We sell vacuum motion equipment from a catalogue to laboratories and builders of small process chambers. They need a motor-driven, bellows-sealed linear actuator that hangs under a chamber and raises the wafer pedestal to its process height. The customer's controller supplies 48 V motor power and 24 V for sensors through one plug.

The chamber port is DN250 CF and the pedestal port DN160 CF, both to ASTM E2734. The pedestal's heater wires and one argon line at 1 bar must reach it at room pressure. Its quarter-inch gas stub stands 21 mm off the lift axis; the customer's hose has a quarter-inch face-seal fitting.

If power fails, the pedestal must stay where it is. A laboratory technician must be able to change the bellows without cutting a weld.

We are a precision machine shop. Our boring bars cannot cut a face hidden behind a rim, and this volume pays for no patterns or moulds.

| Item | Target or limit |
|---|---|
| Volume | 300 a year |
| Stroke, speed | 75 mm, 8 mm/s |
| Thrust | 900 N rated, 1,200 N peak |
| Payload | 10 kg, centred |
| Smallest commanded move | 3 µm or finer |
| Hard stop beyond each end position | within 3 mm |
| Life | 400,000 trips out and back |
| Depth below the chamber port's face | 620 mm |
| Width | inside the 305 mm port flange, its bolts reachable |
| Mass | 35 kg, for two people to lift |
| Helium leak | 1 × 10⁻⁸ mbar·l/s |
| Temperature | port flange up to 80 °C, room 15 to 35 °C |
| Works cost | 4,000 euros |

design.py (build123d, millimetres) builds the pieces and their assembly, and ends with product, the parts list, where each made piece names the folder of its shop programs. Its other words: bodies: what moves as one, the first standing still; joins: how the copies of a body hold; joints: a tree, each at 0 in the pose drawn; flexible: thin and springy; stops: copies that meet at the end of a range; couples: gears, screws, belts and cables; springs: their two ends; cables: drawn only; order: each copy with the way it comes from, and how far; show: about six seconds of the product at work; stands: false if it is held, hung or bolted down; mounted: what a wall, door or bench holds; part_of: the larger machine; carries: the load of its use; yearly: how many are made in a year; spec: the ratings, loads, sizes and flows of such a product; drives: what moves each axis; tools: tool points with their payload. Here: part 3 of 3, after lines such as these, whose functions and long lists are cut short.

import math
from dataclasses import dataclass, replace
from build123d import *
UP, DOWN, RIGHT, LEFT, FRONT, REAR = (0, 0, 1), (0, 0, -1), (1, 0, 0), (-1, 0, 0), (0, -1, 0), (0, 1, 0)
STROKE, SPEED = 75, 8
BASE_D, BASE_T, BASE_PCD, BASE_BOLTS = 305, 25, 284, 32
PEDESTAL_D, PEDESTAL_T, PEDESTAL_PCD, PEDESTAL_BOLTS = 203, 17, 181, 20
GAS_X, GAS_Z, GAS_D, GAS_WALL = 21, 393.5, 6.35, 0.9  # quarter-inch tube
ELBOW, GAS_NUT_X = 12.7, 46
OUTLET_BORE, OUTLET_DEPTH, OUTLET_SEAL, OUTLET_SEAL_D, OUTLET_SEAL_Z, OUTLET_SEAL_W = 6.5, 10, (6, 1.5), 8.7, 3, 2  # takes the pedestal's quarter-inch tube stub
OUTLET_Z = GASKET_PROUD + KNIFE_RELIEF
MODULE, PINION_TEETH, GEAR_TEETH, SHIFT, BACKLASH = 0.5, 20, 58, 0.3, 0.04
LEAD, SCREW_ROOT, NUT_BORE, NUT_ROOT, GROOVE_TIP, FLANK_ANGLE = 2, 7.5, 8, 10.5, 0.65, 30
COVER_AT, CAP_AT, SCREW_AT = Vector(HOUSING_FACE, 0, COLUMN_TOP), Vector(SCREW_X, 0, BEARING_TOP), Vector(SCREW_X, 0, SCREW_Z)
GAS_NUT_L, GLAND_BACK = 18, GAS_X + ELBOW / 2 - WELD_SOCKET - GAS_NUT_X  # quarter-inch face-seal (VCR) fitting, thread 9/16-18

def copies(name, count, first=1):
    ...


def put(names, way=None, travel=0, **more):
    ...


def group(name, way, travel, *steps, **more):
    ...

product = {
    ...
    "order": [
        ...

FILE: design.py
        *group(
            "tower", UP, 320,
            put("Back plate-1"), put(copies("Column dowel", 2), RIGHT, 20), put("Column-1", RIGHT, 20), put(copies("Column screw", 8), LEFT, 30),
            put("Rail-1", RIGHT, 50), put(copies("Rail screw", 4), RIGHT, 60), put(copies("Guide block", 2), UP, 220),
            put("Lower stop screw-1", DOWN, 40), put("Stop nut-2", DOWN, 20),
            *group("carriage", RIGHT, 30, put("Carriage-1"), put("Vent way screw-1", FRONT, 30), put("Vent plug-1", UP, 20),
                   *group("nut", UP, 50, put("Nut sleeve-1"), put("Drive nut-1", DOWN, 20)),
                   put(copies("Sleeve screw", 2), UP, 50), put("Nut set screw-1", LEFT, 20), put("Grease nipple-1", REAR, 20),
                   put("Stop post-1", UP, 20), *group("upper stop", UP, 20, put("Upper stop screw-1"), put("Stop nut-1", DOWN, 20)),
                   put("Flag-1", FRONT, 20), put(copies("Flag screw", 2), FRONT, 20)),
            put(copies("Guide screw", 8), RIGHT, 80), put(copies("Housing dowel", 2), UP, 20),
            put("Lead screw-1", UP, 150, lead=LEAD, at=SCREW_AT), put("Bearing housing-1", UP, 70),
            put(["Bearing outer ring-1", "Bearing inner ring-1"], UP, 50), put(["Bearing outer ring-2", "Bearing inner ring-2"], UP, 50),
            put(copies("Housing screw", 4), UP, 50), put("Bearing cap-1", UP, 40), put("Bearing spacer-1", UP, 40),
            put("Locknut-1", UP, 30), put("Locknut-2", UP, 30), put(copies("Cap screw", 2), UP, 40), put("Gear-1", UP, 20), put("Gear set screw-1", RIGHT, 20),
            put(copies("Case dowel", 2), UP, 20), put("Gear case-1", UP, 40), put(copies("Case screw", 4), UP, 50),
            *group("motor", UP, 40, put(["Motor stator-1", "Motor end bell-1", "Motor rotor-1"]), put("Pinion-1", DOWN, 30), put("Pinion set screw-1", (math.cos(math.pi / PINION_TEETH), math.sin(math.pi / PINION_TEETH), 0), 20)),
            put(copies("Motor washer", 4), UP, 10), put(copies("Motor screw", 4), UP, 60), put("Housing cover-1", RIGHT, 20), put(copies("Cover screw", 4), RIGHT, 20),
            *group("front side", FRONT, 30, put("Front foot-1"), put(copies("Gusset dowel", 2), UP, 20), put("Front gusset-1", UP, 20), put(copies("Gusset screw", 3), DOWN, 60)),
            put(copies("Back screw", 4), LEFT, 30)),
        put(copies("Foot washer", 4), UP, 10), put(copies("Foot bolt", 4), UP, 40),
        # the rear side slides on the base flange until its rebate meets the back plate, and is screwed where it then stands
        *group("rear side", REAR, 30, put("Rear foot-1"), put(copies("Gusset dowel", 2, 3), UP, 20), put("Rear gusset-1", UP, 20), put(copies("Gusset screw", 3, 4), DOWN, 60)),
        put(copies("Back screw", 4, 5), LEFT, 30), put(copies("Foot washer", 4, 5), UP, 10), put(copies("Foot bolt", 4, 5), UP, 40),
        *group("clamp", RIGHT, 50, put("Shaft block-1"), put("Key pin-1", LEFT, 40)), put(copies("Clamp screw", 4), RIGHT, 60),
        *group("gas line", UP, 380, put("Gas elbow-1"), put(["Gas gland-1", "Gas nut-1"], RIGHT, 20), put("Gas tube-1", DOWN, 20), put("Gas outlet-1", DOWN, 20), put("Outlet O-ring-1", DOWN, 10)),
        put(copies("Elbow screw", 2), UP, 20),
        put("Flag-2", REAR, 30), put(copies("Flag screw", 2, 3), REAR, 40),
        *group("front sensor", FRONT, 30, put("Front bracket-1"), put("Limit sensor-1", UP, 10), put(copies("Sensor screw", 2), UP, 20)),
        put(copies("Bracket screw", 2), FRONT, 20),
        *group("rear sensor", REAR, 30, put("Rear bracket-1"), put("Limit sensor-2", UP, 10), put(copies("Sensor screw", 2, 3), UP, 20)),
        put(copies("Bracket screw", 2, 3), REAR, 20),
        put(copies("Sensor plug", 2), UP, 15), put(["Motor socket-1", "Motor plug-1"], REAR, 20), put(copies("Socket screw", 2), REAR, 20),
        put("Cable clip-1", REAR, 20), put("Clip screw-1", REAR, 20), put(["Plug hood-1", "D-sub plug-1"], FRONT, 30), put("Cable tie-1", in_place="tied"),
        put("Base gasket-1", DOWN, 90), put("Pedestal gasket-1", DOWN, 10),
    ],
    "show": [{"move": {"lift": height}, "seconds": round(STROKE / SPEED, 1), "steady": True} for height in (-STROKE, 0)],
    "spec": {
        "grams": 28000,
        "size": [BASE_D, BASE_D, 601],
        "volts": 48,
        "mates": [["Base flange-1", f"PCD {BASE_PCD}"], ["Pedestal flange-1", f"PCD {PEDESTAL_PCD}"]],
        "loads": [{"joint": "lift", "newtons": 2200},  # the motor stalled on the lower stop, freshly greased, with vacuum, weight and the bellows behind it
                  {"on": "Gas gland-1", "newtons": 50, "way": REAR, "at": [GAS_NUT_X + GAS_NUT_L, 0, GAS_Z]}],  # the host's hose
        "flows": [{"of": "argon", "bar": 1, "in": [GAS_NUT_X + GAS_NUT_L, 0, GAS_Z], "out": [GAS_X, 0, OUTLET_Z + OUTLET_DEPTH], "bore": 4}],
    },
}
